We have a good few customers with XPS foam board lines who still cut the board to length by stopping the haul-off or by sawing badly on the move. I want a flying cross cutter: it stands between the haul-off and the stacker and cuts the board while it keeps running. Plan on 30 a year. Boards are 600 to 1,200 mm wide and 10 to 200 mm thick, and weigh under 10 kg a metre. The line does 10 m a minute now, and 20 must be possible. Cut length is 1,150 mm, and the setter should be able to trim that by 20 mm either way. I want length and squareness within 2 mm, clean edges, and no dust.

The board comes in and leaves at 976 mm over the floor. You have 4.8 m along the line and 4 m across it, counting everything that moves or sticks out. Keep it under 1.2 t so that a normal forklift can place it. There is 400 V three-phase with 5.5 kW of installed drive power, and works air at 6 bar. The control desk is a separate job, and the haul-off gives us a speed signal. The machine stands behind the line's fence with its interlocked gate. Even so, whatever turns outside the table should be covered, and the covers must take somebody leaning on them, say 300 N. If the air fails, nothing that is up may come down.

For making it, we have an ordinary machine builder's shop with saws, lathes, mills, a press brake and welding. Around us are suppliers for laser cutting, castings, forgings, mouldings, profiles, grinding, heat treatment, plating and paint, plus the usual drive, guide and air catalogues.

**Design reasoning**

## What 20 m a minute leaves for one cut

At 333 mm/s, a 1,150 mm board passes in 3.45 s. In that time the cutter must catch the board, hold it, cut, let go and return.

- Holding a 10 mm board means lowering a pad 198 mm: 0.57 s at 350 mm/s, and the same to lift.
- Crossing 1,890 mm at 2.5 m/s takes about 0.86 s with acceleration.
- Together that is 2.0 s, or 670 mm of board. Speeding up and stopping make it about 720 mm and 2.3 s.
- Returning 720 mm at 1 m/s takes about 1.2 s.

That makes 3.5 s for a carriage of 590 kg with two stations. A single station, at perhaps 345 kg, would still need about 3.1 s. The 0.3 s left over would have to cover valves, settling and waiting for the board, which is too tight. Two stations 1,150 mm apart cut two boards per stroke and have 6.9 s.

## Choosing the layout

| Question | Chosen | Rejected, and why |
|---|---|---|
| Stations | two tied portals | one: about 3.1 s of 3.45 s used before valves and settling |
| Cutting | drawn knife | circular saw: over 400 mm across for a 200 mm board, and makes dust |
| Carrying the board past the cut | strands that dip under each knife, the dip travelling along | two fixed conveyors: a gap of about 0.7 m, which a 10 mm board must bridge |
| Pulling the carriage | a belt near each rail, joined by a cross shaft | one belt at one rail: 1,250 N acting 1.06 m from the middle twists the carriage with 1,320 N m |

The portals ride on two size 25 profile rails. Two M20 rods tie them, and their nuts set the cut length. Travel is 1,210 mm between buffers and 1,050 mm between limit switches, against 720 mm needed.

## Holding foam beside a moving blade

The knife is a V, 600 mm wide and 1.9 mm thick, with edges at 40° to the horizontal. Such an edge presses the board down as it pushes across: 440 N sideways gives about 440/tan 40° = 520 N downward, friction aside. Both edges are bevelled from both sides, so it cuts on either stroke.

Under the board, folded shelves leave 64 mm between their flat parts. Lips bent down by 15° narrow this to about 25 mm and lift a bowed front edge across.

Each knife has a clamp foot of 700 x 110 mm on either side. A 40 mm cylinder at 0.5 MPa presses with 1,257 x 0.5 = 630 N. With rubber friction of 0.5, two feet hold 630 N against the knife's rated 440 N, but not against its 1,300 N peak. The cutting force has to be measured, then the drive limited to what the feet hold, or the feet pressed harder. The pressure is only 630/(700 x 110) = 0.008 MPa. A pilot check valve in each lifting port keeps a raised foot up without air.

## Forces on the axes

| Axis | Task | Available |
|---|---|---|
| Travel | 590 kg, turning parts included, to 333 mm/s in 27 mm | 1.5 kW servo, 10:1 reducer, 32:40 belt: 7.2 x 10 x 1.25/0.0637 = 1,410 N before losses; 1,250 N rated, 2,800 N peak |
| Knife, each | 18 kg, turning parts included, at 2.5 m/s, plus the cut | 2 kW servo, 7.5:1 worm box: 6.4 x 7.5 x 0.88/0.0955 = 440 N; 1,300 N peak |
| Clamp, each | hold the board | 630 N down; about 210 N up at 0.2 MPa |

**Motor belt.** At 2,800 N, about 15 meshing teeth carry 187 N each, of 235 N allowed.

**Cross shaft.** Each pulley has a bearing 45 mm from it. With 1,400 N in each run of the belt, the keyed section under a travel pulley sees 2,800 x 45 x 395/440 = 113 N m, or about 86 MPa in bending. C45 yields above 300 MPa, but the shaft turns under this load: fatigue at the keyway, with the torque added, has to be worked out before release.

**Stopping.** On its return at 1 m/s, with 20 ms delay and 2,800 N, the carriage needs 125 mm; the switch at that end trips 130 mm before the buffers. Those 5 mm rest on an estimated mass and delay; if the measured stop is longer, the return must be slower. A runaway brings 295 J plus 2,800 N x 0.05 m, so 218 J for each of two 330 J buffers. A knife brings 108 J to a 125 J buffer.

**Dip rollers.** Six strands at 80 N, turned by 90°, load a roller with 6 x 80 x 1.41 = 680 N. It is rated for 1,600 N.

## Pieces for thirty machines a year

Thirty a year pays for no dies or casting patterns, so nearly everything is stock section or flat plate.

| Family | Material | Process and what it asks |
|---|---|---|
| Table tubes, 88.9 square | S235 | sawn square, welded, painted |
| Lugs, base plates, cheeks | S235 | laser-cut flat; threads drilled afterwards |
| Brackets, tray, duct | S235 | laser-cut and bent; few inside radii |
| Uprights, beams | 6063-T6 | stock T-slot profile, sawn; cores tapped where an end plate is screwed on |
| Cap, joint, slide and presser plates | 6061-T6 | laser-cut, drilled |
| Knife carrier, belt clamps | 6061-T6 | sawn bar, milled from one side |
| Board supports | 5052-H32 | laser-cut and bent |
| End roller tubes and sleeves | 6063-T6 | drawn tube, sawn; sleeves bored |
| Roller axles, shafts | C45 | bright bar cut to length, or turned; shafts keyed |
| Knives | tool steel O1 | laser-cut, hardened to 59 HRC, ground, bevelled |
| Clamp pads | natural rubber | laser-cut, glued on |
| Guard frames | S235 | 25.4 mm tube, mitred, welded, powder-coated |
| Door sheets | S235 | 1.5 mm, laser-cut, welded into the guard frames |
| Shaft covers | 6061-T6 | laser-cut, drilled; recess turned |

Milling straight rail seats on a welded frame would need a 3.4 m pass. I cast them instead in steel-filled epoxy against a master, with a shoulder for the rail.

Servos, reducers, rails, bearings, pulleys, belts, strands, cylinders, valves, buffers and switches are bought.

## Leads that follow the carriage

A cable chain at the near side carries eight leads and two air hoses to the first portal. Those for the second run on along a tie rod, with a spare coil for trimming the length. Each beam has one box for its switches and valves. The travel servo stays on the table, so its leads never flex.

## Building it and getting back in

1. Weld, paint and level the table; cast the seats; fit the rails.
2. Fit the cross shaft, travel drive and belts.
3. Build the portals on their blocks and tie them. Tension the belts, square the portals, then tighten the cross shaft's coupling, which sets both sides in phase.
4. Fit the end rollers and strands, then the travel buffers and limit switches.
5. Lower each beam, with rail and knife, between its uprights until the cap plates seat. Add clamps and knife drive, with the cover on each worm box.
6. Fit sensor arm, chain and leads, then hang the guard doors.

A knife comes out with seven M8 bolts. The motor belt passes through the coupling once its spacer is dropped out. Eight guard doors open 90° to the pulleys. Where two face each other between the portals, only one opens fully at a time: each reaches about 630 mm into a space of 854 mm.

## Check against the brief

| Target | Verdict |
|---|---|
| Boards 600–1,200 x 10–200 mm | met for clearance: raised pads clear 200 mm by 8 mm; lowered pads reach 8 mm; a parked blade clears the widest board by at least 23 mm |
| 20 m a minute | met on time: about 3.5 s of 6.9 s; cutting force to be tested |
| 1,150 mm, trim ±20 mm | met: at least 34 mm of rod stands beyond the end nuts |
| Length and squareness within 2 mm | to be tested |
| Clean edges, no dust | to be tested |
| Line height 976 mm | met: 976 mm at the portals, about 1 mm lower at the end rollers |
| 4.8 x 4 m | met: about 4.3 m with the sensor arm run out, 3.5 m over the latches; about 4.6 x 3.7 m with doors and latches open |
| Under 1.2 t | met by estimate: 910 kg, up to 1,030 kg; to be weighed |
| 400 V, 5.5 kW | met exactly: 1.5 + 2 + 2 kW |
| Air at 6 bar | met: pressing needs 5 bar |
| Nothing drops without air | met by the check valves; leakage to be tested |
| Turning parts covered | partly missed: sheets close the doors, and a plate covers the shaft's end in each worm box, but the door beside the box is cut away, and part of the pulley's rim is open there; before release, a fixed cover must close it and bear the 300 N |
| 300 N on a cover | a 620 mm bar sees 54 MPa, a door's side sheet about 195 MPa; hinges, latches, sheets and the fixed covers to be tested |

Common mesh would be no finger guard: its 27.5 mm openings would stand only about 33 mm from a pulley at the roof, where ISO 13857 asks for 120 mm. So closed sheets of 1.5 mm steel fill all eight doors. The shafts' ends turn only about 28 mm behind the side sheets, which give when leaned on: 300 N in the middle of a sheet 570 mm across, resting loosely on its frame, bends it by 0.133 x 300 x 570²/(210,000 x 1.5³) = 18 mm. Spread over 100 mm, that load brings about 195 MPa, and S235 bears 235 MPa.

Beside the worm boxes, the fence alone has to protect people. The fixed cover there still has to be worked out: it must close the gap to both doors without barring their swing, and leave room for the belt and the servo's flange. The model doesn't have it yet.

Still open:

- A 200 mm board bowed upward by more than 8 mm touches the pads. The buyer has yet to tell us the greatest bow; more than that needs a higher beam and a longer clamp stroke.
- A centred 600 mm board rides on two of the six strands between the portals. In the middle of the free run of about 1.7 m at the outlet, a cut board of 10 kg a metre sinks by about 56 x 275/(6 x 80) = 32 mm on all six strands, and a narrow one may sink further. The strands must be closer or tighter; by how much is still to be worked out.
- The feet leave 250 mm unclamped at each edge of a 1,200 mm board; there only the knife's own downward push holds it. If the edge shifts or tears in trial cuts, the feet must be longer.

design.py (build123d, millimetres) builds the pieces and their assembly, and ends with product, the parts list, where each made piece names the folder of its shop programs. Its other words: bodies: what moves as one, the first standing still; joins: how the copies of a body hold; joints: a tree, each at 0 in the pose drawn; stops: copies that meet at the end of a range; loops: pins that close a linkage; couples: gears, screws, belts and cables; cables: drawn only; order: each copy with the way it comes from, and how far; show: about six seconds of the product at work; carries: the load of its use; yearly: how many are made in a year; spec: the ratings, loads, sizes and flows of such a product; drives: what moves each axis; tools: tool points with their payload; tolerances: datums, sizes and fits that matter, by piece. Part 1 of 4:

FILE: design.py
"""Twin flying cross cutter for an XPS foam board line.

Two portals ride on a welded table. They run with the board toward -x, clamp it, draw a V knife across it and return.
x runs along the table from its left end, y across from its middle, z up from the floor.
"""
import math
from collections import defaultdict
from contextlib import contextmanager
from functools import cache

from build123d import *


EX, EY, EZ = Vector(1, 0, 0), Vector(0, 1, 0), Vector(0, 0, 1)
BOTH = (-1, 1)
STANDING = (Align.CENTER, Align.CENTER, Align.MIN)
CUT = Mode.SUBTRACT

# Stock and threads
SHEET, STRIP, LIGHT_PLATE, PLATE, HEAVY_PLATE, SLAB = 2.28, 4.76, 6.35, 9.53, 12.7, 15.88
SHEET_BEND, STRIP_BEND, HEAVY_BEND = 2.5, 5, 12  # inside radii
CLEAR = {3: 3.4, 4: 4.5, 5: 5.5, 6: 6.6, 8: 9, 10: 11, 12: 13.5}
PITCH = {3: 0.5, 4: 0.7, 5: 0.8, 6: 1, 8: 1.25, 10: 1.5, 12: 1.75, 16: 2, 20: 2.5}
G_EIGHTH, G_QUARTER, PIPE_STUD = 9.73, 13.16, 5
PIPE_PITCH = {G_EIGHTH: 0.907, G_QUARTER: 1.337}
SINK = 2.24  # head of an ISO 10642 screw, in diameters
KEY_W, KEY_H, KEY_DEPTH = 8, 7, 4  # DIN 6885 A
SHORT_KEY, LONG_KEY = 50, 80
BAR_FIT, BAR_CHAMFER = 0.03, 1  # bright shafting h9 slides through bearings and hubs

# Table
TABLE_L, TABLE_W, TABLE_TOP, TABLE_UNDER = 3700, 2200, 660, 95
TUBE, TUBE_R = 88.9, 8
TUBE_WALL = 3.175
LEG_CAP = 3.04
INNER_LEG = 1180
LEG_XS = (TUBE / 2, INNER_LEG + TUBE / 2, TABLE_L - INNER_LEG - TUBE / 2, TABLE_L - TUBE / 2)
BEARER_XS = (3065, 3440)
SIDE_Y = TABLE_W / 2
RAIL_Y = SIDE_Y - TUBE / 2
INSIDE_Y = SIDE_Y - TUBE
FOOT_D, FOOT_H, FOOT_THREAD = 100, 130, 20

# Travel guides: size 25 profile rail, flanged blocks with holes 45 x 57
PAD_W, PAD_T = 50.8, 9.525
RESIN_W, RESIN_T, RESIN_SHOULDER = 40, 2, 3.5  # the rails' true seats
RAIL_L, RAIL_W, RAIL_H, RAIL_SEAT = 3440, 23, 22, 13
RAIL_PITCH = 60
RAIL_HOLES = [(RAIL_PITCH * k, 0) for k in range(-28, 29)]
BLOCK_L, BLOCK_W, BLOCK_H, BLOCK_X = 84, 70, 36, 195
BLOCK_HOLES = [(sx * 22.5, sy * 28.5) for sx in BOTH for sy in BOTH]
PAD_TOP = TABLE_TOP + PAD_T
RAIL_Z = PAD_TOP + RESIN_T
TRAVEL = (-860, 350)  # from buffer to buffer; on the left it ends where the chain reaches the end of its tray
# With its turning parts the carriage counts 590 kg. At 2800 N and 20 ms of delay it stops in 18 from line speed (to the left), and in 125 from the return at 1 m/s.
BRAKING = (30, 130)  # from each limit switch to its buffers
# Hydraulic buffers take a runaway at full speed with the drive still pushing: 218 J on each of a pair for the carriage, 108 J for a knife.
# reach is from the button to the face of the ring or nut that bears on the plate.
TRAVEL_BUFFER = dict(d=33, length=110, stroke=50, reach=72)
KNIFE_BUFFER = dict(d=20, length=120, stroke=40)
BUFFER_PITCH, BUFFER_BUTTON, BUFFER_RING = 1.5, 10, 7
SENSING_GAP = 2  # half of the switches' range, set by their threads

# T-slot profiles, slot 10
SLOT_MOUTH, SLOT_LIP, SLOT_W, SLOT_SHOULDER, SLOT_DEPTH, CORE_D, WEB = 10, 4, 20, 9, 14, 10.2, 2.4
POST, BEAM = 90, 100
GRID = POST / 2
CORES = [(sx * GRID / 2, sy * GRID / 2) for sx in BOTH for sy in BOTH]
NUT_SECTION = [(4.8, -1), (4.8, -SLOT_LIP), (9.5, -SLOT_LIP), (9.5, -8.8), (6.3, -12)]

# Portals; x from the knife's plane
PORTAL_XS = (1772, 2922)
BASE_L, BASE_W, BASE_EAR, BASE_EAR_W = 480, 90, 100, BRAKING[1] + TRAVEL_BUFFER["stroke"] + 10
BASE_Z = RAIL_Z + BLOCK_H
BASE_TOP = BASE_Z + HEAVY_PLATE
BEAM_PLAY, BED_PLAY = 1, 2  # on each side of the cross beam and at each end of a bed beam, so that the rails alone space the uprights
POST_X = (BEAM + POST) / 2 + BEAM_PLAY
FACE_X = POST_X + POST / 2
BED_X = FACE_X - GRID / 2
POST_IN, POST_OUT = RAIL_Y - POST / 2, RAIL_Y + POST / 2
BEAM_Z, BEAM_L = 1325, 2720
BEAM_TOP, BEAM_UNDER, BEAM_SLOT = BEAM_Z + BEAM / 2, BEAM_Z - BEAM / 2, BEAM / 4
BEAM_CORES = [(sx * BEAM_SLOT, sy * BEAM_SLOT) for sx in BOTH for sy in BOTH]
POST_HOLES = [(sx * POST_X + x, y) for sx in BOTH for x, y in CORES]
CAP_HOLES = [(sx * BEAM_SLOT, sy * GRID / 2) for sx in BOTH for sy in BOTH]
GUSSET, GUSSET_W, GUSSET_T, GUSSET_HOLE = 70, 43, 8, 50
PLATE_SETBACK = 2  # joint and arm plates end inside the uprights' edges, clear of the door hinges' knuckles
TIE_Y, TIE_Z, TIE_X, TIE_L = 1140, 752, 1765, 1360
LUG_H, LUG_REACH, LUG_RIB = 85, 112, 75

# Strands and rollers; each strand is elastic and is stretched 4% to 80 N, so that small differences in length hardly matter
PASS_LINE = 976
STRAND_W, STRAND_T, STRAND_PITCH = 50, 2, 220
STRAND_YS = [STRAND_PITCH * (k - 2.5) for k in range(6)]
ROLLER_D, ROLLER_CORE, ROLLER_BORE, ROLLER_L, GROOVE_W = 88.9, 82.55, 76.2, 1530, STRAND_W + 1.5
SLEEVE_L = STRAND_PITCH - GROOVE_W
STAND_W, STAND_DEPTH, STAND_H, STAND_Y, STAND_SLOT, STAND_HOLE = 101.6, 47.625, 305, 790, 44, 26
ROLLER_XS = (61, TABLE_L - 61)
ROLLER_ZS = (735, PASS_LINE - 2 * STRAND_T - ROLLER_CORE / 2)
JACK_Y, JACK_L, JACK_SEAT_D, JACK_SEAT = 16, 70, 12, 4
BEARING_BORE, BEARING_D, BEARING_W, BEARING_RING = 25.4, 50.8, 12.7, 33  # R16
SEAT_D, JOURNAL_D = BEARING_D - 0.015, BEARING_BORE - BAR_FIT  # the turning outer ring is pressed, M7; the standing inner ring slides
HUB_L, HUB_RIM, HUB_BORE, BOND = 30, 4, 45, 0.6  # the bond gap takes up the drawn tube's bore, +-0.46
SLEEVE_PLAY, SLEEVE_RECESS = 0.6, 0.2  # the sleeves are bored to slide over the drawn tube
SLEEVE_LEAD_IN, SLEEVE_FLARE = 0.5, 1.5  # the flared flanks lead a strand into its groove
SLEEVE_YS = [STRAND_PITCH * k for k in range(-3, 4)]
ROLLER_AXLE_L = 2 * (STAND_Y + JACK_Y + 12)
COLLAR_D, COLLAR_W, ROLLER_FLOAT = 38, 12, 0.2
DIP_D, DIP_L, DIP_Y, DIP_X, DIP_LOW_Z = 42, 1270, 640, 202, 850
DIP_WALL = 3  # under six strands the roller bows 1.1 and tilts its bearings 10 minutes
BEAD_GAP = STRAND_W + 6  # the end rollers' grooves steer the strands, which float between these beads
DIP_LOW_X = DIP_X - DIP_D - STRAND_T
DIP_Z = PASS_LINE - STRAND_T - DIP_D / 2
BED_Z = DIP_Z - GRID / 2
BED_TOP, BED_UNDER = BED_Z + POST / 2, BED_Z - POST / 2
BRACKET_HOLE_YS = (32, 32 + GRID)
HANGER_HOLE_Y = 30
SUPPORT_W, SUPPORT_H, SUPPORT_T, SUPPORT_L, SUPPORT_YS = 64, 38, 3.04, 1400, (-600, 0, 600)
SUPPORT_BEND, RAMP_L, RAMP_ANGLE = 4, 20, 15  # the lip lifts the front edge of a bowed board out of the knife's gap

# Toothed belts AT10 x 32 and their pulleys; a tooth bears 235 N
BELT_PITCH, BELT_W, BELT_T, PULLEY_W, PULLEY_HUB = 10, 32, 2, 44, 40
KNIFE_TEETH, TRAVEL_TEETH, MOTOR_TEETH = 60, 40, 32
# A belt end pulls with 2660 N at most, pretension and peak force together; the 16 teeth in its clamp bear 3760 N.
CLAMP_TEETH, CLAMP_W, CLAMP_T = 16, 63.5, 9.525
CLAMP_L, CLAMP_CHANNEL, CLAMP_DEPTH = CLAMP_TEETH * BELT_PITCH, BELT_W + 1, BELT_T - 0.2  # the channel squeezes the belt's back
TOOTH_W, TOOTH_H, TOOTH_FLANK = 4.8, 2.7, 30  # floor, depth and slope of a tooth's pocket
CLAMP_HOLES = [(x, sy * 25) for x in (-60, 0, 60) for sy in BOTH]

# Travel drive
BELT_Y, IDLER_X, SHAFT_Z = 870, 190, 628
SHAFT_D, SHAFT_L = 25.4, 940  # each half lies in two self-aligning bearings, and a flexible coupling joins them
COUPLING_D, COUPLING_HUB, COUPLING_SCREW = 94, 30, (26, 10)
SHAFT_GAP = 38  # the coupling's spacer drops out, and the motor belt passes between the halves
PILLOW_H, PILLOW_L, PILLOW_HOLE, PILLOW_PAD = 36.5, 140, 52.5, 38.1  # UCP205
PILLOW_OFFSET = 45  # each bearing stands hard by a pulley, so that the belts bend the shaft little
SHAFT_X = TABLE_L - TUBE - PILLOW_PAD - PILLOW_H
MOTOR_X, MOTOR_Z, MOTOR_BELT_Y, REDUCER_Y = 3375, 295, -430, -386
PILLOW_YS = sorted(s * (y + PILLOW_OFFSET) for s in BOTH for y in (-MOTOR_BELT_Y, BELT_Y))
REDUCER_L, REDUCER_SPIGOT, REDUCER_RATIO = 170, 80, 10
MOTOR_PLATE_TOP = TABLE_UNDER + TUBE + HEAVY_PLATE
MOTOR_FEET = [(sx * 68, y) for sx in BOTH for y in (60, 118)]
MOTOR_HALF, MOTOR_SLACK, MOTOR_TAKE_UP, MOTOR_JACK_Y = 115, 30, 9, 40  # the drive slides to shorten the belt's centres by 12 or stretch them by 4
IDLER_GAP, IDLER_WASHER, IDLER_JACK_X, JACK_BAR, JACK_BAR_L = 52, 2.5, 40, 15.875, 32
DROP_Y, SHOE_CLAMP_X = 785, CLAMP_L / 2 + 1
SHOE_HOLES = [(sx * BED_X, sy * GRID / 2) for sx in BOTH for sy in BOTH]

# Knife axes: size 20 profile rail, square blocks with holes 36 x 32
PULLEY_Y, KNIFE_YS, STROKE = 1540, (-650, 650), 1055
CROSS_RAIL_L, CROSS_RAIL_W, CROSS_RAIL_H, CROSS_RAIL_SEAT = 2560, 20, 17.5, 9
CROSS_RAIL_HOLES = [(RAIL_PITCH * k, 0) for k in range(-21, 22, 2)]  # every second hole takes a screw, the capped ones are left off
SLIDER_L, SLIDER_W, SLIDER_H, SLIDER_Y = 78, 44, 30, 115
SLIDER_THREAD, SLIDE_RECESS = 6, 0.6
STOP_BAR, STOP_BAR_L = 25.4, 100
SLIDER_HOLES = [(sx * 18, sy * 16) for sx in BOTH for sy in BOTH]
SLIDE_W, SLIDE_L, CARRIER_W, CARRIER_L, CARRIER_T = 96, 320, 82.55, 650, 19.05
CHANNEL_W = BELT_W + 4
SLIDE_TOP = BEAM_UNDER - SLIDER_H
CARRIER_TOP = SLIDE_TOP - PLATE
SLIDE_HOLES = [(sx * 31, sy * 56) for sx in BOTH for sy in BOTH]
SLIDE_SINKS = [(v - BEAM_SLOT, sy * SLIDER_Y + u) for sy in BOTH for u, v in SLIDER_HOLES]
STRIKER_HOLES = [(BEAM_SLOT, sy * SLIDER_Y + s * GRID / 2) for sy in BOTH for s in BOTH]
CARRIER_CLAMP_Y = (CARRIER_L - CLAMP_L) / 2
JAW, JAW_DROP, JAW_T, JAW_SCREW_X, JAW_SCREW_YS = 38.1, 31.75, 6.35, 29, [s * y for s in BOTH for y in (35, 115, 215, 275)]
KNIFE_W, KNIFE_T, KNIFE_H, KNIFE_ANGLE, KNIFE_BEVEL = 600, 1.9, 270, 40, 8
KNIFE_BOLT_YS, KNIFE_BOLT_Z = [92 * k for k in range(-3, 4)], 22
CHEEK_FROM, CHEEK_TO, CHEEK_H = 1160, 1600, 110
CHEEK_BAR_YS = (1207, 1297)
CHEEK_HOLES = [(y + sy * GRID / 2 - PULLEY_Y, sz * BEAM_SLOT) for y in CHEEK_BAR_YS for sy in BOTH for sz in BOTH]
FLANGE_HOLES = [(sx * 35, sy * 35) for sx in BOTH for sy in BOTH]  # UCF205
TENSION_Y, TENSION_H, TENSION_HOLE = 1400, 84, 10
AXLE_D, AXLE_FIT, AXLE_END, DRIVE_END = 25, 0.02, 100, 170
WORM_HALF, WORM_CENTRES, WORM_FLANGE, WORM_CIRCLE, WORM_SPIGOT, WORM_RATIO = 53, 63, 107, 95, 80, 7.5  # NMRV063
WORM_X = -(BEAM / 2 + PLATE + WORM_HALF)
# A knife parks at the proximity switch of either end, which sees the flag from 920 to 970; the blade clears a board 1200 x 200 from 897 on.
SWITCH_Y, LIMIT_Y = 945, CHEEK_BAR_YS[1]
FLAG_L, FLAG_HOLE, FLAG_THREAD, FLAG_DRILL = 50, 14, 12, 16

# Clamps: guided cylinders, bore 40
CYLINDER_W, CYLINDER_T, CYLINDER_H, CLAMP_STROKE, GUIDE_Y, YOKE_T = 120, 54, 225, 200, 43, 12
CYLINDER_X = BEAM / 2 + PLATE + CYLINDER_T / 2
CYLINDER_HOLES = [(sy * 27, sz * 30) for sy in BOTH for sz in BOTH]
MOUNT_L, MOUNT_HOLES = 330, [(sy * 125, sz * BEAM_SLOT) for sy in BOTH for sz in BOTH]
PRESSER_L, PRESSER_W, PRESSER_PAD, PRESSER_HOLE = 700, 110, 5, 22
CLAMP_GAP = 8  # the pads close on a board of 10 and open over one of 200
YOKE_Z = PASS_LINE + CLAMP_GAP + PRESSER_PAD + PLATE
CYLINDER_Z = YOKE_Z + YOKE_T + CLAMP_STROKE
CLAMP_LIFTS = {-1: 0, 1: CLAMP_STROKE}  # each clamp has a valve of its own, and a pilot check valve that keeps it up without air
MANIFOLD_Y, MANIFOLD_L, MANIFOLD_T = -170, 70, 18
VALVE_X, VALVE_L, VALVE_H, VALVE_COIL, VALVE_HOLE, VALVE_PORT, FITTING_H = 33, 66, 27, 30, 24, 9, 10
REED_Y, REED_W, REED_T, REED_L, REED_LIP, REED_SCREW = 14, 5, 4.5, 24, 1, -8  # in the cylinder's front face, close to the piston's magnet
SIDE_SLOT_X = 12
BOX_Y, BOX_L, BOX_W, BOX_T, BOX_HOLE, BOX_PLUG = -580, 160, 44, 22, 72, 10  # the sensor box behind each beam
BOX_Z, BOX_PORTS = BEAM_Z + BEAM_SLOT, [13 * (k - 4.5) for k in range(10)]

# Guards
GUARD_TUBE, GUARD_WALL, GUARD_SPLIT = 25.4, 1.2, 1.5
GUARD_IN, GUARD_OUT, GUARD_LOW, GUARD_KNEE, GUARD_TOP, GUARD_SLOPE = 1115, 1735, 815, 1193, 1470, 58
GUARD_TOE = GUARD_OUT - (GUARD_KNEE - GUARD_LOW) / math.tan(math.radians(GUARD_SLOPE))
NOTCH_Y, NOTCH_Z = 1435, 1241
RUNG_L = FACE_X - GUARD_SPLIT - 2 * GUARD_TUBE
TOE_MITRE, KNEE_MITRE = GUARD_SLOPE / 2, (90 - GUARD_SLOPE) / 2
HEEL, TOE, KNEE, BROW, CROWN = (GUARD_IN, GUARD_LOW), (GUARD_TOE, GUARD_LOW), (GUARD_OUT, GUARD_KNEE), (GUARD_OUT, GUARD_TOP), (GUARD_IN, GUARD_TOP)
LIP, NOOK, EAVE = (GUARD_OUT, NOTCH_Z), (NOTCH_Y, NOTCH_Z), (NOTCH_Y, GUARD_TOP)
GUARD_BARS = {  # from, to, and the mitre at each
    "Guard post": (CROWN, HEEL, 45, 45),
    "Guard sill": (HEEL, TOE, 45, TOE_MITRE),
    "Guard slope": (TOE, KNEE, TOE_MITRE, KNEE_MITRE),
    "Guard nose": (KNEE, BROW, KNEE_MITRE, 45),
    "Guard head": (BROW, CROWN, 45, 45),
    "Guard inner sill": (HEEL, TOE, 0, TOE_MITRE),
    "Guard inner head": (BROW, CROWN, 45, 0),
    "Guard stub": (KNEE, LIP, KNEE_MITRE, 45),
    "Guard ledge": (LIP, NOOK, 45, -45),
    "Guard jamb": (NOOK, EAVE, -45, 45),
    "Guard short head": (EAVE, CROWN, 45, 45),
    "Guard inner stub": (KNEE, LIP, KNEE_MITRE, 0),
    "Guard inner short head": (EAVE, CROWN, 0, 0),
}
PANEL_T = 1.5  # closed sheet: the pulleys turn too near the doors for mesh
HINGE_ZS, HINGE_H, HINGE_T, HINGE_HOLE, KNUCKLE = (912, 1345), 50, 6, 15, 14
HINGE_X, HINGE_Y = FACE_X + KNUCKLE / 2, POST_OUT + KNUCKLE / 2
RIVET_D, RIVET_L = 9, 14
DOOR_SWING, LATCH_SWING = 90, 90
DOOR_STOP_X, DOOR_STOP_Z = POST_X - GRID / 2, GUARD_LOW + GUARD_TUBE / 2
LATCH_Z, LATCH_PIVOT = GUARD_KNEE + 14, (75, 10)

# Sensor arm
ARM_TUBE, ARM_WALL, ARM_Z, ARM_END = 38.1, 2, 790, 508
ARM_PLATE_H, ARM_PLATE_HOLES = 136, [(sy * GRID / 2, sz * 52) for sy in BOTH for sz in BOTH]
BRACE_Z, BRACE_ANGLE = 1295, 30
ARM_ROOT = PORTAL_XS[0] - FACE_X - PLATE
MAST_D, MAST_L, MAST_FOOT, SOCKET = 19.05, 515, 700, 44.45
MAST_X = ARM_END - SOCKET / 2
BOOM_D, BOOM_L, BOOM_Z, BOOM_OFFSET, EYE_Y = 12.7, 600, 1195, 20, -570
EYE_X, EYE_UNDER, EYE_TILT = 19, 9, 57  # it clears a board of 200 by 10, and looks inward between two strands, where even a board 600 wide runs

# Cable chain, tray and duct
TRAY_Z, TRAY_W, TRAY_LIP, TRAY_FROM, TRAY_TO = 350, 105, 16, 10, 2520
DUCT_W, DUCT_H, DUCT_FROM, DUCT_TO = 100, 55, 1850, 3740
CHAIN_Y, CHAIN_PITCH, CHAIN_W, CHAIN_H, CHAIN_WALL, CHAIN_PIN = -1155, 62, 80, 44, 4, 20
CHAIN_LINKS, CHAIN_LYING, CHAIN_BEND, CHAIN_SAG = 45, 18, 45, 0.4
CHAIN_FIXED, CHAIN_MOVING = (1685, TRAY_Z + CHAIN_H / 2), (1650, 774)
CHAIN_END_HOLES = [(58, sy * 20) for sy in BOTH]
STRAP_W, STRAP_T = 4.8, 1.2
ARM_TIE_XS, FRAME_TIE_XS, FRAME_LEAD_Y, HANK_TIE_ZS = (880, 1175, 1440), (190, 700), -1085, (1048, 1143)
SERVICE_Z, SERVICE_H = 412, 356
REGULATOR_Z, DUMP_Z, LIFT_REGULATOR_Z = 575, 420, 250
DUMP_W, DUMP_T, PRESSURE_SWITCH_L = 38, 36, 36
CONNECTOR_X, CONNECTOR_L, CONNECTOR_H, GLAND_X, GLAND_DROP = 3690, 90, 50, 78, 10
CONDUITS = [(40, 0), (28, -36)]  # for power and for signals: diameter, and place across the connector
CONNECTOR_HOLES = [(15, s * 30) for s in BOTH]
DUCT_EARTH, BASE_EARTH, LUG_L, LUG_BARREL = (-115, -38), (0, -20), 20, 5.6  # from the connector, and on a base plate
EARTH_FLANGE, EARTH_STUD, STAR_T = 2, 12, 0.7
POWER, SIGNAL, SENSOR, THIN, EARTH, HOSE, TRUNK = 11, 8, 5, 4, 4, 8, 12
LANES = {  # in the chain: diameter, place across, and up from its middle
    "power 1": (POWER, 24, -4), "red": (TRUNK, 8, -4), "blue": (TRUNK, -8, -4), "power 2": (POWER, -24, -4),
    "eye": (SENSOR, 27, 11), "encoder 1": (SIGNAL, 18, 11), "switch 1": (SIGNAL, 8, 11), "earth": (EARTH, -2, 11), "encoder 2": (SIGNAL, -13, 11), "switch 2": (SIGNAL, -24, 11),
}
RELIEF_X, RELIEF_T = 40, 12


def tip_radius(teeth):
    """An AT10 pulley is 1.85 less across than its pitch circle."""
    return round(teeth * BELT_PITCH / math.pi - 1.85, 1) / 2


def square_on(circle):
    """Four holes at 45 degrees on a pitch circle."""
    return [(sx * circle / 8 ** 0.5, sy * circle / 8 ** 0.5) for sx in BOTH for sy in BOTH]


def tan(degrees):
    return math.tan(math.radians(degrees))


CARRIER_STEP = CARRIER_TOP - (BEAM_Z - tip_radius(KNIFE_TEETH) - BELT_T)
SHOE_Z = SHAFT_Z + tip_radius(TRAVEL_TEETH) + BELT_T
UPRIGHT_L, BED_L, DROP_L = BEAM_TOP - BASE_TOP, 2 * (POST_IN - BED_PLAY), BED_UNDER - SHOE_Z - HEAVY_PLATE
CORE_THREAD = 24
BRACE_L = (BRACE_Z - ARM_Z - ARM_TUBE / 2) / math.sin(math.radians(BRACE_ANGLE))


# ---------------------------------------------------------------- features that pieces share

def block(x0, x1, y0, y1, z0, z1, mode=Mode.ADD):
    with Locations(((x0 + x1) / 2, (y0 + y1) / 2, (z0 + z1) / 2)):
        Box(abs(x1 - x0), abs(y1 - y0), abs(z1 - z0), mode=mode)


def boss(d, start, length, way=EZ, mode=Mode.ADD):
    with Locations(Plane(start, z_dir=way)):
        Cylinder(d / 2, length, align=STANDING, mode=mode)


def bore(d, start, length, way=EZ):
    boss(d, start, length, way, CUT)


def holes(d, points, z0, z1):
    with Locations(*[(x, y, z0) for x, y in points]):
        Cylinder(d / 2, z1 - z0, align=STANDING, mode=CUT)


def keyed_bore(d, z0, z1):
    """A hub's bore along z, with its keyway toward +x."""
    bore(d, (0, 0, z0), z1 - z0)
    block(0, d / 2 + KEY_H - KEY_DEPTH + 0.3, -KEY_W / 2, KEY_W / 2, z0, z1, CUT)


def key_seat(d, z, length):
    with BuildSketch(Plane((d / 2 - KEY_DEPTH, 0, z), x_dir=EZ, z_dir=EX)) as seat:
        SlotOverall(length, KEY_W)
    return seat.sketch


def tube_section(size, wall, r, plane=Plane.XY):
    with BuildSketch(plane) as section:
        RectangleRounded(size, size, r)
        RectangleRounded(size - 2 * wall, size - 2 * wall, r - wall, mode=CUT)
    return section.sketch


def outline(points, plane=Plane.XY, r=0):
    with BuildSketch(plane) as shape:
        Polygon(*points, align=None)
        if r:
            fillet(shape.vertices(), r)
    return shape.sketch


def folded_section(base, flange, t, r):
    """An angle across x: its base lies on z = 0 toward +y, its flange stands at y = 0; r is the inside radius."""
    with BuildSketch(Plane.YZ) as section:
        Polygon((0, 0), (base, 0), (base, t), (t, t), (t, flange), (0, flange), align=None)
        if r:
            fillet(section.vertices().sort_by_distance((t, t))[0], r)
            fillet(section.vertices().sort_by_distance((0, 0))[0], r + t)
    return section.sketch


def profile_section(cell, nx, ny):
    """A T-slot profile of nx by ny cells: a core in each cell, a slot in each outer face of a cell."""
    w, h, web_foot = cell * nx / 2, cell * ny / 2, SLOT_W / 2 + WEB
    slot = [(SLOT_MOUTH / 2, 0), (SLOT_MOUTH / 2, -SLOT_LIP), (SLOT_W / 2, -SLOT_LIP), (SLOT_W / 2, -SLOT_SHOULDER), (SLOT_MOUTH / 2, -SLOT_DEPTH)]
    slot = [(-u, v) for u, v in slot] + slot[::-1]
    xs, ys = ([cell * (k - (n - 1) / 2) for k in range(n)] for n in (nx, ny))
    pocket, room = cell / 2 - web_foot - WEB, cell - 12 - 2 * WEB
    with BuildSketch() as section:
        RectangleRounded(2 * w, 2 * h, 3)
        with Locations(*[Location((x, s * h), 90 - 90 * s) for x in xs for s in BOTH], *[Location((s * w, y), -90 * s) for y in ys for s in BOTH]):
            Polygon(*slot, align=None, mode=CUT)
        with GridLocations(cell, cell, nx, ny):
            Circle(CORE_D / 2, mode=CUT)
        with GridLocations(2 * (w - WEB) - pocket, 2 * (h - WEB) - pocket, 2, 2):
            Rectangle(pocket, pocket, mode=CUT)
        Rectangle(2 * (w - WEB), cell - 2 * web_foot, mode=CUT)
        if nx > 1:
            Rectangle(cell - 2 * web_foot, 2 * (h - WEB), mode=CUT)
            Rectangle(room, room, mode=CUT)
    return section.sketch


def table_tube(length):
    with BuildPart() as tube:
        extrude(tube_section(TUBE, TUBE_WALL, TUBE_R), length)
    return tube.part


def plate(length, width, t, *drilled, r=3):
    """A plate on z = 0; drilled: (diameter, points)."""
    with BuildPart() as flat:
        with BuildSketch():
            RectangleRounded(length, width, r)
            for d, points in drilled:
                with Locations(*points):
                    Circle(d / 2, mode=CUT)
        extrude(amount=t)
    return flat.part


# ---------------------------------------------------------------- table

def make_corner_leg():
    return table_tube(TABLE_TOP - LEG_CAP - TABLE_UNDER)


def make_inner_leg():
    return table_tube(TABLE_TOP - TABLE_UNDER - 2 * TUBE)


def make_upper_beam():
    with BuildPart() as beam:
        extrude(tube_section(TUBE, TUBE_WALL, TUBE_R), TABLE_L - 2 * TUBE)
        with Locations(*[Plane((TUBE / 2, 0, TABLE_L / 2 - TUBE + x), z_dir=EX) for x, _ in RAIL_HOLES]):
            Hole(CLEAR[8] / 2, 2 * TUBE_WALL)  # room for the tap under the rail pad
    return beam.part


def make_lower_beam():
    with BuildPart() as beam:
        extrude(tube_section(TUBE, TUBE_WALL, TUBE_R), TABLE_L - 2 * TUBE)
        bore(FOOT_THREAD + 4, (-TUBE / 2, 0, TABLE_L / 2 - TUBE), TUBE_WALL, EX)  # room for the middle foot's stem
    return beam.part


def make_cross_member():
    return table_tube(TABLE_W - 2 * TUBE)


def make_leg_cap():
    return plate(TUBE, TUBE, LEG_CAP, r=TUBE_R)


def make_foot_plate():
    return plate(TUBE, TUBE, HEAVY_PLATE, (FOOT_THREAD, [(0, 0)]), r=TUBE_R)


def make_rail_pad():
    with BuildPart() as pad:
        Box(RAIL_L, PAD_W, PAD_T, align=STANDING)
        holes(6, RAIL_HOLES, 0, PAD_T)
    return pad.part


def make_roller_stand():
    low, high = (z - TABLE_TOP for z in ROLLER_ZS)
    with BuildPart() as stand:
        with BuildSketch():
            Rectangle(STAND_W, STAND_DEPTH, align=(Align.CENTER, Align.MIN))
            with Locations((0, LIGHT_PLATE)):
                Rectangle(STAND_W - 2 * LIGHT_PLATE, STAND_DEPTH, align=(Align.CENTER, Align.MIN), mode=CUT)
        extrude(amount=STAND_H)
        with BuildSketch(Plane.XZ):
            with Locations((0, low)):
                Circle(STAND_HOLE / 2)
            with Locations((0, high)):
                SlotCenterToCenter(STAND_SLOT, STAND_HOLE)
        extrude(amount=-LIGHT_PLATE, mode=CUT)
        for z in (low, high):
            bore(8, (-STAND_W / 2, JACK_Y, z), STAND_W, EX)
    return stand.part


def make_bearing_pad():
    with BuildPart() as pad:
        Box(PILLOW_L, PILLOW_PAD, PILLOW_PAD, align=STANDING)
        holes(10, [(s * PILLOW_HOLE, 0) for s in BOTH], 0, PILLOW_PAD)
    return pad.part


def make_idler_lug():
    with BuildPart() as lug:
        with BuildSketch() as shape:
            with Locations((TUBE - IDLER_X, 0)):
                Rectangle(IDLER_X - TUBE + IDLER_JACK_X + 14, 48, align=(Align.MIN, Align.CENTER))
            fillet(shape.vertices().group_by(Axis.X)[-1], 5)
            SlotCenterToCenter(24, CLEAR[12], mode=CUT)
        extrude(amount=PLATE)
    return lug.part


STOP_W, STOP_DROP, STOP_BUFFER, STOP_GUSSET_H, TAB_W, TAB_REACH = 52, 120, 18, 90, 32, 34
STOP_GUSSET_L = TRAVEL_BUFFER["reach"] + BRAKING[1] + TAB_W


def make_stop_plate():
    left, right, top = STOP_BUFFER - STOP_W / 2, STOP_BUFFER + STOP_W / 2, STOP_W / 2
    with BuildPart() as stop:
        extrude(outline([(0, -STOP_DROP), (20, -STOP_DROP), (right, -25), (right, top), (left, top), (left, -25), (0, -42)], r=3), HEAVY_PLATE)
        bore(TRAVEL_BUFFER["d"] + 0.6, (STOP_BUFFER, 0, 0), HEAVY_PLATE)
    return stop.part


def make_stop_gusset():
    """It lies on the beam's inner wall, and leads the buffer's 5 kN into it in shear."""
    with BuildPart() as gusset:
        extrude(outline([(0, 0), (0, -STOP_GUSSET_H), (STOP_GUSSET_L / 2, -STOP_GUSSET_H), (STOP_GUSSET_L, -55), (STOP_GUSSET_L, 0)], r=2), LIGHT_PLATE / 2, both=True)
    return gusset.part


def make_switch_tab():
    with BuildPart() as tab:
        with BuildSketch() as shape:
            Rectangle(TAB_REACH + TAB_W / 2, TAB_W, align=(Align.MIN, Align.CENTER))
            fillet(shape.vertices().group_by(Axis.X)[-1], 8)
        extrude(amount=PLATE)
        bore(12, (TAB_REACH, 0, 0), PLATE)  # M12 x 1
    return tab.part


def make_jack_block():
    with BuildPart() as bar:
        Box(JACK_BAR, JACK_BAR, JACK_BAR_L)
        bore(8, (-JACK_BAR / 2, 0, 0), JACK_BAR, EX)
    return bar.part


def make_motor_plate():
    left, right = -MOTOR_HALF - MOTOR_TAKE_UP, MOTOR_HALF + MOTOR_SLACK + JACK_BAR
    with BuildPart() as base:
        extrude(outline([(left, -10), (right, -10), (right, 170), (left, 170)], r=3), HEAVY_PLATE)
        holes(10, MOTOR_FEET, 0, HEAVY_PLATE)
    return base.part


def make_motor_bracket():
    height = MOTOR_Z - MOTOR_PLATE_TOP
    with BuildPart() as bracket:
        extrude(folded_section(160, height + 70, PLATE, HEAVY_BEND), MOTOR_HALF, both=True)
        with BuildSketch():
            with Locations(*[(x + (MOTOR_TAKE_UP - MOTOR_SLACK) / 2, y) for x, y in MOTOR_FEET]):
                SlotCenterToCenter(MOTOR_SLACK + MOTOR_TAKE_UP, CLEAR[10])
        extrude(amount=PLATE, mode=CUT)
        bore(REDUCER_SPIGOT + 0.5, (0, 0, height), PLATE, EY)
        for x, z in square_on(130):
            bore(CLEAR[8], (x, 0, height + z), PLATE, EY)
    return bracket.part


def make_tray_bracket():
    with BuildPart() as bracket:
        extrude(folded_section(TRAY_W - 10, 75, STRIP, STRIP_BEND), 25, both=True)
    return bracket.part


def make_chain_tray():
    with BuildPart() as tray:
        extrude(folded_section(TRAY_W, TRAY_LIP, SHEET, SHEET_BEND), (TRAY_TO - TRAY_FROM) / 2, both=True)
        holes(CLEAR[6], [((TRAY_TO + TRAY_FROM) / 2 - CHAIN_FIXED[0] - x, CHAIN_Y + SIDE_Y + TRAY_W + y) for x, y in CHAIN_END_HOLES], 0, SHEET)
    return tray.part


def make_cable_duct():
    half = (DUCT_TO - DUCT_FROM) / 2
    with BuildPart() as duct:
        with BuildSketch(Plane.YZ) as section:
            Rectangle(DUCT_W, DUCT_H, align=(Align.CENTER, Align.MIN))
            fillet(section.vertices().group_by(Axis.Y)[0], SHEET_BEND + SHEET)
            with Locations((0, SHEET)):
                RectangleRounded(DUCT_W - 2 * SHEET, 2 * DUCT_H, SHEET_BEND, align=(Align.CENTER, Align.MIN), mode=CUT)
        extrude(amount=half, both=True)
        with BuildSketch(Plane.XZ):
            with Locations(*[(s * (half - 15 - 27 * k), DUCT_H / 2) for s in BOTH for k in range(4)]):
                SlotOverall(16, 8, rotation=90)
        extrude(amount=DUCT_W, both=True, mode=CUT)
        holes(CLEAR[6], [(CONNECTOR_X - DUCT_FROM - half + x, y) for x, y in CONNECTOR_HOLES], 0, SHEET)
    return duct.part


def make_service_plate():
    return plate(70, SERVICE_H, PLATE, (6, [(s * 25, z - SERVICE_Z) for s in BOTH for z in (REGULATOR_Z, DUMP_Z, LIFT_REGULATOR_Z)]))


# ---------------------------------------------------------------- end rollers

def make_roller_tube():
    with BuildPart() as tube:
        with BuildSketch():
            Circle(ROLLER_CORE / 2)
            Circle(ROLLER_BORE / 2, mode=CUT)
        extrude(amount=ROLLER_L)
        for y in SLEEVE_YS:  # the sleeves' screws line the grooves up on all four rollers
            bore(3, (0, 0, ROLLER_L / 2 + y), ROLLER_CORE, EY)
    return tube.part


def make_roller_sleeve():
    with BuildPart() as sleeve:
        Cylinder(ROLLER_D / 2, SLEEVE_L)
        Cylinder((ROLLER_CORE + SLEEVE_PLAY) / 2, SLEEVE_L, mode=CUT)
        chamfer(sleeve.edges().filter_by(GeomType.CIRCLE).sort_by(SortBy.RADIUS)[:2], SLEEVE_LEAD_IN)
        chamfer(sleeve.edges().filter_by(GeomType.CIRCLE).sort_by(SortBy.RADIUS)[-2:], SLEEVE_FLARE)
        with Locations(Plane((0, ROLLER_D / 2, 0), z_dir=EY)):
            CounterSinkHole(CLEAR[3] / 2, 3 * SINK / 2 + SLEEVE_RECESS, 6, 90)
    return sleeve.part


def make_roller_hub():
    seat, spigot = SEAT_D / 2, (ROLLER_BORE - BOND) / 2
    with BuildPart() as hub:
        revolve(outline([(seat + 0.5, 0), (seat, -0.5), (seat, -BEARING_W), (HUB_BORE / 2, -BEARING_W), (HUB_BORE / 2, -HUB_L), (spigot - 1, -HUB_L), (spigot, 1 - HUB_L),
                         (spigot, -HUB_RIM), (ROLLER_CORE / 2, -HUB_RIM), (ROLLER_CORE / 2, 0)], Plane.XZ), Axis.Z)
    return hub.part


def make_roller_axle():
    """It runs through the roller and both stands; the take-up screws stand in its two seats, so it neither turns nor walks."""
    with BuildPart() as axle:
        Cylinder(JOURNAL_D / 2, ROLLER_AXLE_L)
        chamfer(axle.edges().filter_by(GeomType.CIRCLE), BAR_CHAMFER)
        for s in BOTH:
            bore(JACK_SEAT_D, (0, BEARING_BORE / 2, s * (STAND_Y + JACK_Y)), JACK_SEAT, -EY)
    return axle.part


# ---------------------------------------------------------------- portals

def make_base_plate():
    x, y = BASE_L / 2, BASE_W / 2
    with BuildPart() as base:
        extrude(outline([(-x, -y), (x, -y), (x, BASE_EAR), (x - BASE_EAR_W, BASE_EAR), (x - BASE_EAR_W - 30, y), (BASE_EAR_W + 30 - x, y), (BASE_EAR_W - x, BASE_EAR), (-x, BASE_EAR)], r=6),
                HEAVY_PLATE)  # the ears cover the limit switches, then meet the buffers
        holes(CLEAR[8], [(s * BLOCK_X + u, v) for s in BOTH for u, v in BLOCK_HOLES], 0, HEAVY_PLATE)
        holes(CLEAR[12], POST_HOLES, 0, HEAVY_PLATE)
        holes(6, [BASE_EARTH], 0, HEAVY_PLATE)
    return base.part


def make_upright():
    with BuildPart() as upright:
        extrude(profile_section(GRID, 2, 2), UPRIGHT_L)
        holes(12, CORES, 0, CORE_THREAD)
        holes(12, CORES, UPRIGHT_L - CORE_THREAD, UPRIGHT_L)
    return upright.part


def make_bed_beam():
    with BuildPart() as beam:
        extrude(profile_section(GRID, 1, 2), BED_L)
    return beam.part


def make_cross_beam():
    with BuildPart() as beam:
        extrude(profile_section(BEAM / 2, 2, 2), BEAM_L)
        holes(12, BEAM_CORES, 0, CORE_THREAD)
        holes(12, BEAM_CORES, BEAM_L - CORE_THREAD, BEAM_L)
    return beam.part


def make_drive_post():
    with BuildPart() as post:
        extrude(profile_section(GRID, 1, 2), DROP_L)
        holes(12, [(0, s * GRID / 2) for s in BOTH], 0, CORE_THREAD)
    return post.part


def make_drive_shoe():
    reach, x, nose = BELT_Y - DROP_Y, FACE_X + 3, SHOE_CLAMP_X + CLAMP_L / 2 + 4
    with BuildPart() as shoe:
        extrude(outline([(-x, -GRID), (x, -GRID), (nose, GRID + 3), (nose, reach + 35), (-nose, reach + 35), (-nose, GRID + 3)], r=6), HEAVY_PLATE)
        holes(CLEAR[12], SHOE_HOLES, 0, HEAVY_PLATE)
        holes(6, [(s * SHOE_CLAMP_X + u, reach + v) for s in BOTH for u, v in CLAMP_HOLES], 0, HEAVY_PLATE)
    return shoe.part


def make_cap_plate():
    return plate(2 * FACE_X, POST, PLATE, (CLEAR[12], POST_HOLES), (CLEAR[8], CAP_HOLES))


def make_joint_plate():
    return plate(2 * (POST - PLATE_SETBACK), POST, PLATE, (CLEAR[8], [(s * GRID + x, y) for s in BOTH for x, y in CORES]))


def make_board_support():
    t, ramp = SUPPORT_T, Vector(0, RAMP_L).rotate(Axis.Z, -RAMP_ANGLE)
    outer, inner = [Vector(0, 0), Vector(0, SUPPORT_W)], [Vector(t, t), Vector(t, SUPPORT_W - t * tan(RAMP_ANGLE / 2))]
    with BuildPart() as support:
        with BuildSketch(Plane.YZ) as section:
            Polygon(outer[0], (SUPPORT_H, 0), (SUPPORT_H, t), *inner, outer[1] + ramp + Vector(t, 0).rotate(Axis.Z, -RAMP_ANGLE), outer[1] + ramp, outer[1], align=None)
            for corners, r in ((inner, SUPPORT_BEND), (outer, SUPPORT_BEND + t)):
                fillet([section.vertices().sort_by_distance(corner)[0] for corner in corners], r)
        extrude(amount=SUPPORT_L / 2, both=True)
        holes(CLEAR[8], [(y, GRID / 2) for y in SUPPORT_YS], 0, t)
    return support.part


def make_roller_bracket():
    with BuildPart() as bracket:
        extrude(folded_section(92, DIP_X - FACE_X + 16, STRIP, STRIP_BEND), 20, both=True)
        holes(CLEAR[8], [(0, y) for y in BRACKET_HOLE_YS], 0, STRIP)
        bore(CLEAR[8], (0, 0, DIP_X - FACE_X), STRIP, EY)
    return bracket.part


def make_roller_hanger():
    drop = BED_UNDER - DIP_LOW_Z
    with BuildPart() as hanger:
        extrude(folded_section(45, drop + 18, STRIP, STRIP_BEND), DIP_LOW_X + 18, both=True)
        holes(CLEAR[8], [(s * BED_X, HANGER_HOLE_Y) for s in BOTH], 0, STRIP)
        for s in BOTH:
            bore(CLEAR[8], (s * DIP_LOW_X, 0, drop), STRIP, EY)
    return hanger.part


LUG_Z = BASE_TOP + 2 + LUG_H / 2


def make_tie_lug():
    with BuildPart() as lug:
        extrude(outline([(-POST / 2, -LUG_H / 2), (LUG_REACH, -LUG_H / 2), (LUG_REACH, LUG_H / 2), (-POST / 2, LUG_H / 2)], r=5), PLATE / 2, both=True)
        holes(CLEAR[8], CORES, -PLATE, PLATE)
        bore(22, (TIE_Y - RAIL_Y, TIE_Z - LUG_Z, -PLATE), 2 * PLATE)
    return lug.part


def make_tie_lug_rib():
    with BuildPart() as rib:
        extrude(outline([(0, -LUG_RIB / 2), (LUG_RIB, -LUG_RIB / 2), (LUG_RIB, 5 - LUG_RIB / 2), (5, LUG_RIB / 2), (0, LUG_RIB / 2)], r=1), STRIP / 2, both=True)
    return rib.part


SHELF_Z = CHAIN_MOVING[1] + CHAIN_H / 2
SHELF_X = PORTAL_XS[0] - POST_X + GRID / 2
SHELF_HOLE_YS = (55, 55 + GRID)


def make_chain_bracket():
    with BuildPart() as bracket:
        extrude(folded_section(115, 92, STRIP, STRIP_BEND), 20, both=True)
        holes(CLEAR[8], [(0, y) for y in (DOOR_STOP_Z - SHELF_Z, *SHELF_HOLE_YS)], 0, STRIP)
        for x, y in CHAIN_END_HOLES:
            bore(CLEAR[6], (CHAIN_MOVING[0] + x - SHELF_X, 0, -CHAIN_Y - POST_OUT + y), STRIP, EY)
    return bracket.part


# ---------------------------------------------------------------- knife axes

def cheek_outline():
    with BuildSketch() as shape:
        with Locations(((CHEEK_FROM + CHEEK_TO) / 2 - PULLEY_Y, 0)):
            RectangleRounded(CHEEK_TO - CHEEK_FROM, CHEEK_H, 5)
        with Locations(*CHEEK_HOLES):
            Circle(CLEAR[8] / 2, mode=CUT)
    return shape.sketch


def make_bearing_cheek():
    with BuildPart() as cheek:
        extrude(cheek_outline(), PLATE)
        bore(40, (0, 0, 0), PLATE)
        holes(10, FLANGE_HOLES, 0, PLATE)
        holes(CLEAR[8], [(TENSION_Y - PULLEY_Y, s * TENSION_HOLE) for s in BOTH], 0, PLATE)
    return cheek.part


def make_gearbox_cheek():
    with BuildPart() as cheek:
        extrude(cheek_outline(), PLATE)
        bore(WORM_SPIGOT, (0, 0, 0), PLATE)  # H7 for the worm box's spigot
        chamfer(cheek.edges().filter_by(GeomType.CIRCLE).filter_by(lambda e: e.radius > WORM_SPIGOT / 3).sort_by(Axis.Z)[-1], 0.5)
        holes(CLEAR[8], square_on(WORM_CIRCLE), 0, PLATE)
    return cheek.part


def make_shaft_cover():
    """It closes the worm box's free side; its recess clears the box's spigot and the shaft's end."""
    with BuildPart() as cover:
        boss(WORM_CIRCLE + 20, (0, 0, 0), PLATE)
        bore(WORM_SPIGOT + 1, (0, 0, 0), 6)
        holes(CLEAR[8], square_on(WORM_CIRCLE), 0, PLATE)
    return cover.part


JACK_HOLES, THRUST_HOLES = ([(s * BEAM_SLOT, s * way * BEAM_SLOT) for s in BOTH] for way in (1, -1))
THRUST_BUFFER = (BEAM_SLOT, -(BEAM + STOP_BAR) / 2)
TENSION_THREAD, TENSION_DRILL = 14, 20


def make_thrust_plate():
    """Screwed into the cores at each end of a cross beam. It holds the knife's buffer, and at the idler the jack screws bear on it."""
    x, top, under = BEAM / 2 - 2, TENSION_H / 2, THRUST_BUFFER[1] - 16
    with BuildPart() as end:
        extrude(outline([(-x, -top), (0, under), (x, under), (x, top), (-x, top)], r=3), HEAVY_PLATE / 2, both=True)
        holes(CLEAR[12], THRUST_HOLES, -HEAVY_PLATE, HEAVY_PLATE)
        holes(KNIFE_BUFFER["d"], [THRUST_BUFFER], -HEAVY_PLATE, HEAVY_PLATE)  # M20 x 1.5
    return end.part


def make_tension_plate():
    with BuildPart() as bar:
        Box(BEAM, TENSION_H, SLAB)
        holes(12, JACK_HOLES, -SLAB, SLAB)
        for sx in BOTH:
            for sy in BOTH:
                bore(8, (sx * BEAM / 2, sy * TENSION_HOLE, 0), TENSION_THREAD, EX * -sx)
                bore(6.8, (sx * BEAM / 2, sy * TENSION_HOLE, 0), TENSION_DRILL, EX * -sx)
    return bar.part


def pulley_shaft(start, keys):
    with BuildPart() as shaft:
        boss(AXLE_D - AXLE_FIT, (0, 0, start), AXLE_END - start)
        chamfer(shaft.edges().filter_by(GeomType.CIRCLE), 1)
        for z, length in keys:
            extrude(key_seat(AXLE_D, z, length), KEY_H, mode=CUT)
    return shaft.part


IDLER_KEYS = [(0, SHORT_KEY)]
DRIVE_KEYS = [(0, SHORT_KEY), (WORM_X, LONG_KEY)]
CROSS_KEYS = [(y, SHORT_KEY) for y in (-MOTOR_BELT_Y, BELT_Y)]


def make_drive_shaft():
    return pulley_shaft(-DRIVE_END, DRIVE_KEYS)


def make_idler_shaft():
    return pulley_shaft(-AXLE_END, IDLER_KEYS)


def make_cross_shaft():
    with BuildPart() as shaft:
        boss(SHAFT_D - BAR_FIT, (0, 0, SHAFT_GAP / 2), SHAFT_L - SHAFT_GAP / 2)
        chamfer(shaft.edges().filter_by(GeomType.CIRCLE), BAR_CHAMFER)
        for z, length in CROSS_KEYS:
            extrude(key_seat(SHAFT_D, z, length), KEY_H, mode=CUT)
    return shaft.part


def make_slide_plate():
    with BuildPart() as slide:
        with BuildSketch():
            RectangleRounded(SLIDE_W, SLIDE_L, 3)
        extrude(amount=PLATE)
        holes(CLEAR[6], SLIDE_HOLES, 0, PLATE)
        holes(CLEAR[8], STRIKER_HOLES, 0, PLATE)
        with Locations(*[Plane((x, y, 0), z_dir=-EZ) for x, y in SLIDE_SINKS]):
            CounterSinkHole(CLEAR[5] / 2, 5 * SINK / 2 + SLIDE_RECESS, PLATE, 90)
    return slide.part


def make_stop_block():
    """It rides on the slide and strikes the buffer with its end."""
    with BuildPart() as bar:
        Box(STOP_BAR_L, STOP_BAR, STOP_BAR, align=STANDING)
        with Locations(*[(s * GRID / 2, 0, STOP_BAR) for s in BOTH]):
            CounterSinkHole(CLEAR[8] / 2, 8 * SINK / 2, STOP_BAR, 90)
    return bar.part


def make_belt_clamp():
    depth = CLAMP_DEPTH + TOOTH_H
    with BuildPart() as pocket:
        with BuildSketch():
            SlotCenterToCenter(BELT_W, TOOTH_W + 2 * depth * tan(TOOTH_FLANK), rotation=90)
        extrude(amount=depth, taper=TOOTH_FLANK)
    with BuildPart() as clamp:
        Box(CLAMP_L, CLAMP_W, CLAMP_T, align=STANDING)
        Box(CLAMP_L, CLAMP_CHANNEL, CLAMP_DEPTH, align=STANDING, mode=CUT)
        for k in range(CLAMP_TEETH):  # both ends of the clamp fall between two teeth
            with Locations(((k + 0.5) * BELT_PITCH - CLAMP_L / 2, 0)):
                add(pocket.part, mode=CUT)
        holes(CLEAR[6], CLAMP_HOLES, 0, CLAMP_T)
    return clamp.part


CARRIER_CLAMP_HOLES = [(v, s * CARRIER_CLAMP_Y + u) for s in BOTH for u, v in CLAMP_HOLES]
CARRIER_JAW_HOLES = [(s * JAW_SCREW_X, y) for s in BOTH for y in JAW_SCREW_YS]


def make_knife_carrier():
    with BuildPart() as carrier:
        block(-CARRIER_W / 2, CARRIER_W / 2, -CARRIER_L / 2, CARRIER_L / 2, -CARRIER_T, 0)
        block(-CHANNEL_W / 2, CHANNEL_W / 2, -CARRIER_L / 2, CARRIER_L / 2, -CARRIER_STEP, 0, CUT)  # the belt's channel
        for s in BOTH:
            block(-CARRIER_W / 2, CARRIER_W / 2, s * SLIDE_L / 2, s * CARRIER_L / 2, -CARRIER_STEP, 0, CUT)
        holes(6, SLIDE_HOLES + CARRIER_CLAMP_HOLES + CARRIER_JAW_HOLES, -CARRIER_T, 0)
        holes(8, STRIKER_HOLES, -CARRIER_T, 0)
        for s in BOTH:
            bore(5, (-CARRIER_W / 2, s * FLAG_HOLE, -CARRIER_T / 2), FLAG_THREAD, EX)
            bore(4.2, (-CARRIER_W / 2, s * FLAG_HOLE, -CARRIER_T / 2), FLAG_DRILL, EX)
    return carrier.part


def make_switch_flag():
    with BuildPart() as flag:
        Box(FLAG_L, CARRIER_T, LIGHT_PLATE, align=STANDING)
        with Locations(*[(s * FLAG_HOLE, 0, LIGHT_PLATE) for s in BOTH]):
            CounterSinkHole(CLEAR[5] / 2, 5 * SINK / 2, LIGHT_PLATE, 90)
    return flag.part


def make_knife_angle():
    with BuildPart() as angle:
        extrude(folded_section(JAW, JAW_DROP, JAW_T, 0), CARRIER_L / 2, both=True)
        holes(CLEAR[6], [(y, JAW_SCREW_X - KNIFE_T / 2) for y in JAW_SCREW_YS], 0, JAW_T)
        for y in KNIFE_BOLT_YS:
            bore(CLEAR[8], (y, 0, KNIFE_BOLT_Z), JAW_T, EY)
    return angle.part


KNIFE_TIP = KNIFE_W / 2 - (KNIFE_H - JAW) / tan(KNIFE_ANGLE)
KNIFE_OUTLINE = [(-KNIFE_W / 2, 0), (-KNIFE_W / 2, -JAW), (-KNIFE_TIP, -KNIFE_H), (KNIFE_TIP, -KNIFE_H), (KNIFE_W / 2, -JAW), (KNIFE_W / 2, 0)]
KNIFE_EDGES = [KNIFE_OUTLINE[1:3], KNIFE_OUTLINE[3:5]]


def knife_blank():
    with BuildPart() as blank:
        extrude(outline(KNIFE_OUTLINE), KNIFE_T)
        holes(CLEAR[8], [(y, -KNIFE_BOLT_Z) for y in KNIFE_BOLT_YS], 0, KNIFE_T)
    return blank.part

def make_knife():
    with BuildPart() as knife:
        add(knife_blank())
        for start, end in KNIFE_EDGES:  # both edges are bevelled from both sides, so it cuts straight on either stroke
            along = (Vector(end) - Vector(start)).normalized()
            wedge = [(0, 0), (KNIFE_T / tan(KNIFE_BEVEL), KNIFE_T), (-1, KNIFE_T), (-1, -KNIFE_T), (KNIFE_T / tan(KNIFE_BEVEL), -KNIFE_T)]
            extrude(outline(wedge, Plane((*start, KNIFE_T / 2), x_dir=EZ.cross(along), z_dir=along)), KNIFE_W, both=True, mode=CUT)
    return knife.part


SWITCH_DROP = BEAM_Z - BEAM_SLOT - (CARRIER_TOP - 13)


def make_switch_plate():
    with BuildPart() as holder:
        extrude(outline([(-38, 35), (-38, -SWITCH_DROP - 20), (38, -SWITCH_DROP - 20), (38, 35)], r=5), STRIP)
        holes(CLEAR[8], [(s * GRID / 2, 0) for s in BOTH], 0, STRIP)
        bore(12, (0, -SWITCH_DROP, 0), STRIP)  # M12 x 1
    return holder.part


# ---------------------------------------------------------------- clamps

def make_cylinder_plate():
    return plate(MOUNT_L, BEAM, PLATE, (CLEAR[8], MOUNT_HOLES), (8, CYLINDER_HOLES))


def make_presser_plate():
    with BuildPart() as presser:
        with BuildSketch():
            RectangleRounded(PRESSER_W, PRESSER_L, 8)
        extrude(amount=PLATE)
        with Locations(*[Plane((0, s * PRESSER_HOLE, 0), z_dir=-EZ) for s in BOTH]):
            CounterSinkHole(CLEAR[8] / 2, 8 * SINK / 2, PLATE, 90)
    return presser.part


def make_presser_pad():
    return plate(PRESSER_W, PRESSER_L, PRESSER_PAD, r=8)


# ---------------------------------------------------------------- guards

def guard_bar(name):
    """A mitred tube along x; its outer face lies in y = 0, from corner to corner of the frame."""
    start, end, first, last = GUARD_BARS[name]
    length, t = math.dist(start, end), GUARD_TUBE
    with BuildPart() as bar:
        extrude(tube_section(t, GUARD_WALL, 2 * GUARD_WALL, Plane((-t, t / 2, 0), x_dir=EY, z_dir=EX)), length + 2 * t)
        split(bisect_by=Plane((0, 0, 0), z_dir=(1, -tan(first), 0)))
        split(bisect_by=Plane((length, 0, 0), z_dir=(-1, -tan(last), 0)))
    return bar.part


GUARD_POST_HOLES = [(GUARD_TOP - z + s * HINGE_HOLE, GUARD_TUBE / 2) for z in HINGE_ZS for s in BOTH]


def make_guard_post():
    with BuildPart() as post:
        add(guard_bar("Guard post"))
        holes(RIVET_D, GUARD_POST_HOLES, -GUARD_TUBE, GUARD_TUBE)  # through both walls, so that it serves either hand
    return post.part


def make_guard_sill():
    return guard_bar("Guard sill")


def make_guard_slope():
    return guard_bar("Guard slope")


def make_guard_nose():
    return guard_bar("Guard nose")


def make_guard_head():
    return guard_bar("Guard head")


def make_guard_inner_sill():
    return guard_bar("Guard inner sill")


def make_guard_inner_head():
    return guard_bar("Guard inner head")


def make_guard_stub():
    return guard_bar("Guard stub")


def make_guard_ledge():
    return guard_bar("Guard ledge")


def make_guard_jamb():
    return guard_bar("Guard jamb")


def make_guard_short_head():
    return guard_bar("Guard short head")


def make_guard_inner_stub():
    return guard_bar("Guard inner stub")


def make_guard_inner_short_head():
    return guard_bar("Guard inner short head")


def make_guard_rung():
    with BuildPart() as rung:
        extrude(tube_section(GUARD_TUBE, GUARD_WALL, 2 * GUARD_WALL), RUNG_L / 2, both=True)
    return rung.part


DOOR = [HEEL, TOE, KNEE, BROW, CROWN]
NOTCHED_DOOR = [HEEL, TOE, KNEE, LIP, NOOK, EAVE, CROWN]
PANELS = {  # the run of the frame that each closes, and how far it stops short of both corners
    "Floor panel": (HEEL, TOE, 27, 36),
    "Slope panel": (TOE, KNEE, 22, 10),
    "Stub panel": (KNEE, LIP, 3, 27),
    "Nose panel": (KNEE, BROW, 29, 27),
    "Roof panel": (BROW, CROWN, 27, 27),
    "Short roof panel": (EAVE, CROWN, 27, 27),
}


def side_sheet(corners):
    """It fills a door's side frame."""
    with BuildSketch() as opening:
        Polygon(*corners, align=None)
        offset(amount=-GUARD_TUBE, kind=Kind.INTERSECTION)
    with BuildPart() as sheet:
        extrude(opening.sketch, PANEL_T / 2, both=True)
    return sheet.part


def strip_sheet(name):
    start, end, first, last = PANELS[name]
    with BuildPart() as sheet:
        Box(math.dist(start, end) - first - last, RUNG_L, PANEL_T)
    return sheet.part


def make_side_panel():
    return side_sheet(DOOR)


def make_notched_side_panel():
    return side_sheet(NOTCHED_DOOR)


def make_floor_panel():
    return strip_sheet("Floor panel")


def make_slope_panel():
    return strip_sheet("Slope panel")


def make_stub_panel():
    return strip_sheet("Stub panel")


def make_nose_panel():
    return strip_sheet("Nose panel")


def make_roof_panel():
    return strip_sheet("Roof panel")


def make_short_roof_panel():
    return strip_sheet("Short roof panel")


# ---------------------------------------------------------------- sensor arm

def make_arm_plate():
    return plate(POST - 2 * PLATE_SETBACK, ARM_PLATE_H, PLATE, (CLEAR[8], ARM_PLATE_HOLES))


def make_sensor_arm():
    with BuildPart() as arm:
        extrude(tube_section(ARM_TUBE, ARM_WALL, 2 * ARM_WALL), ARM_ROOT - ARM_END)
    return arm.part


def make_arm_brace():
    with BuildPart() as brace:
        extrude(tube_section(ARM_TUBE, ARM_WALL, 2 * ARM_WALL, Plane.YZ.offset(-ARM_TUBE)), BRACE_L + 2 * ARM_TUBE)
        split(bisect_by=Plane((0, 0, 0), z_dir=(tan(BRACE_ANGLE), 1, 0)))
        split(bisect_by=Plane((BRACE_L, 0, 0), z_dir=(-1, tan(BRACE_ANGLE), 0)))
    return brace.part


MAST_SCREW_ZS = (-11, 11)


def make_mast_socket():
    with BuildPart() as socket:
        Box(SOCKET, SOCKET, SOCKET)
        bore(19.5, (0, 0, -SOCKET / 2), SOCKET)
        for z in MAST_SCREW_ZS:
            bore(8, (0, 0, z), SOCKET / 2, -EY)
        bore(8, (0, 0, 0), SOCKET / 2, -EX)
    return socket.part
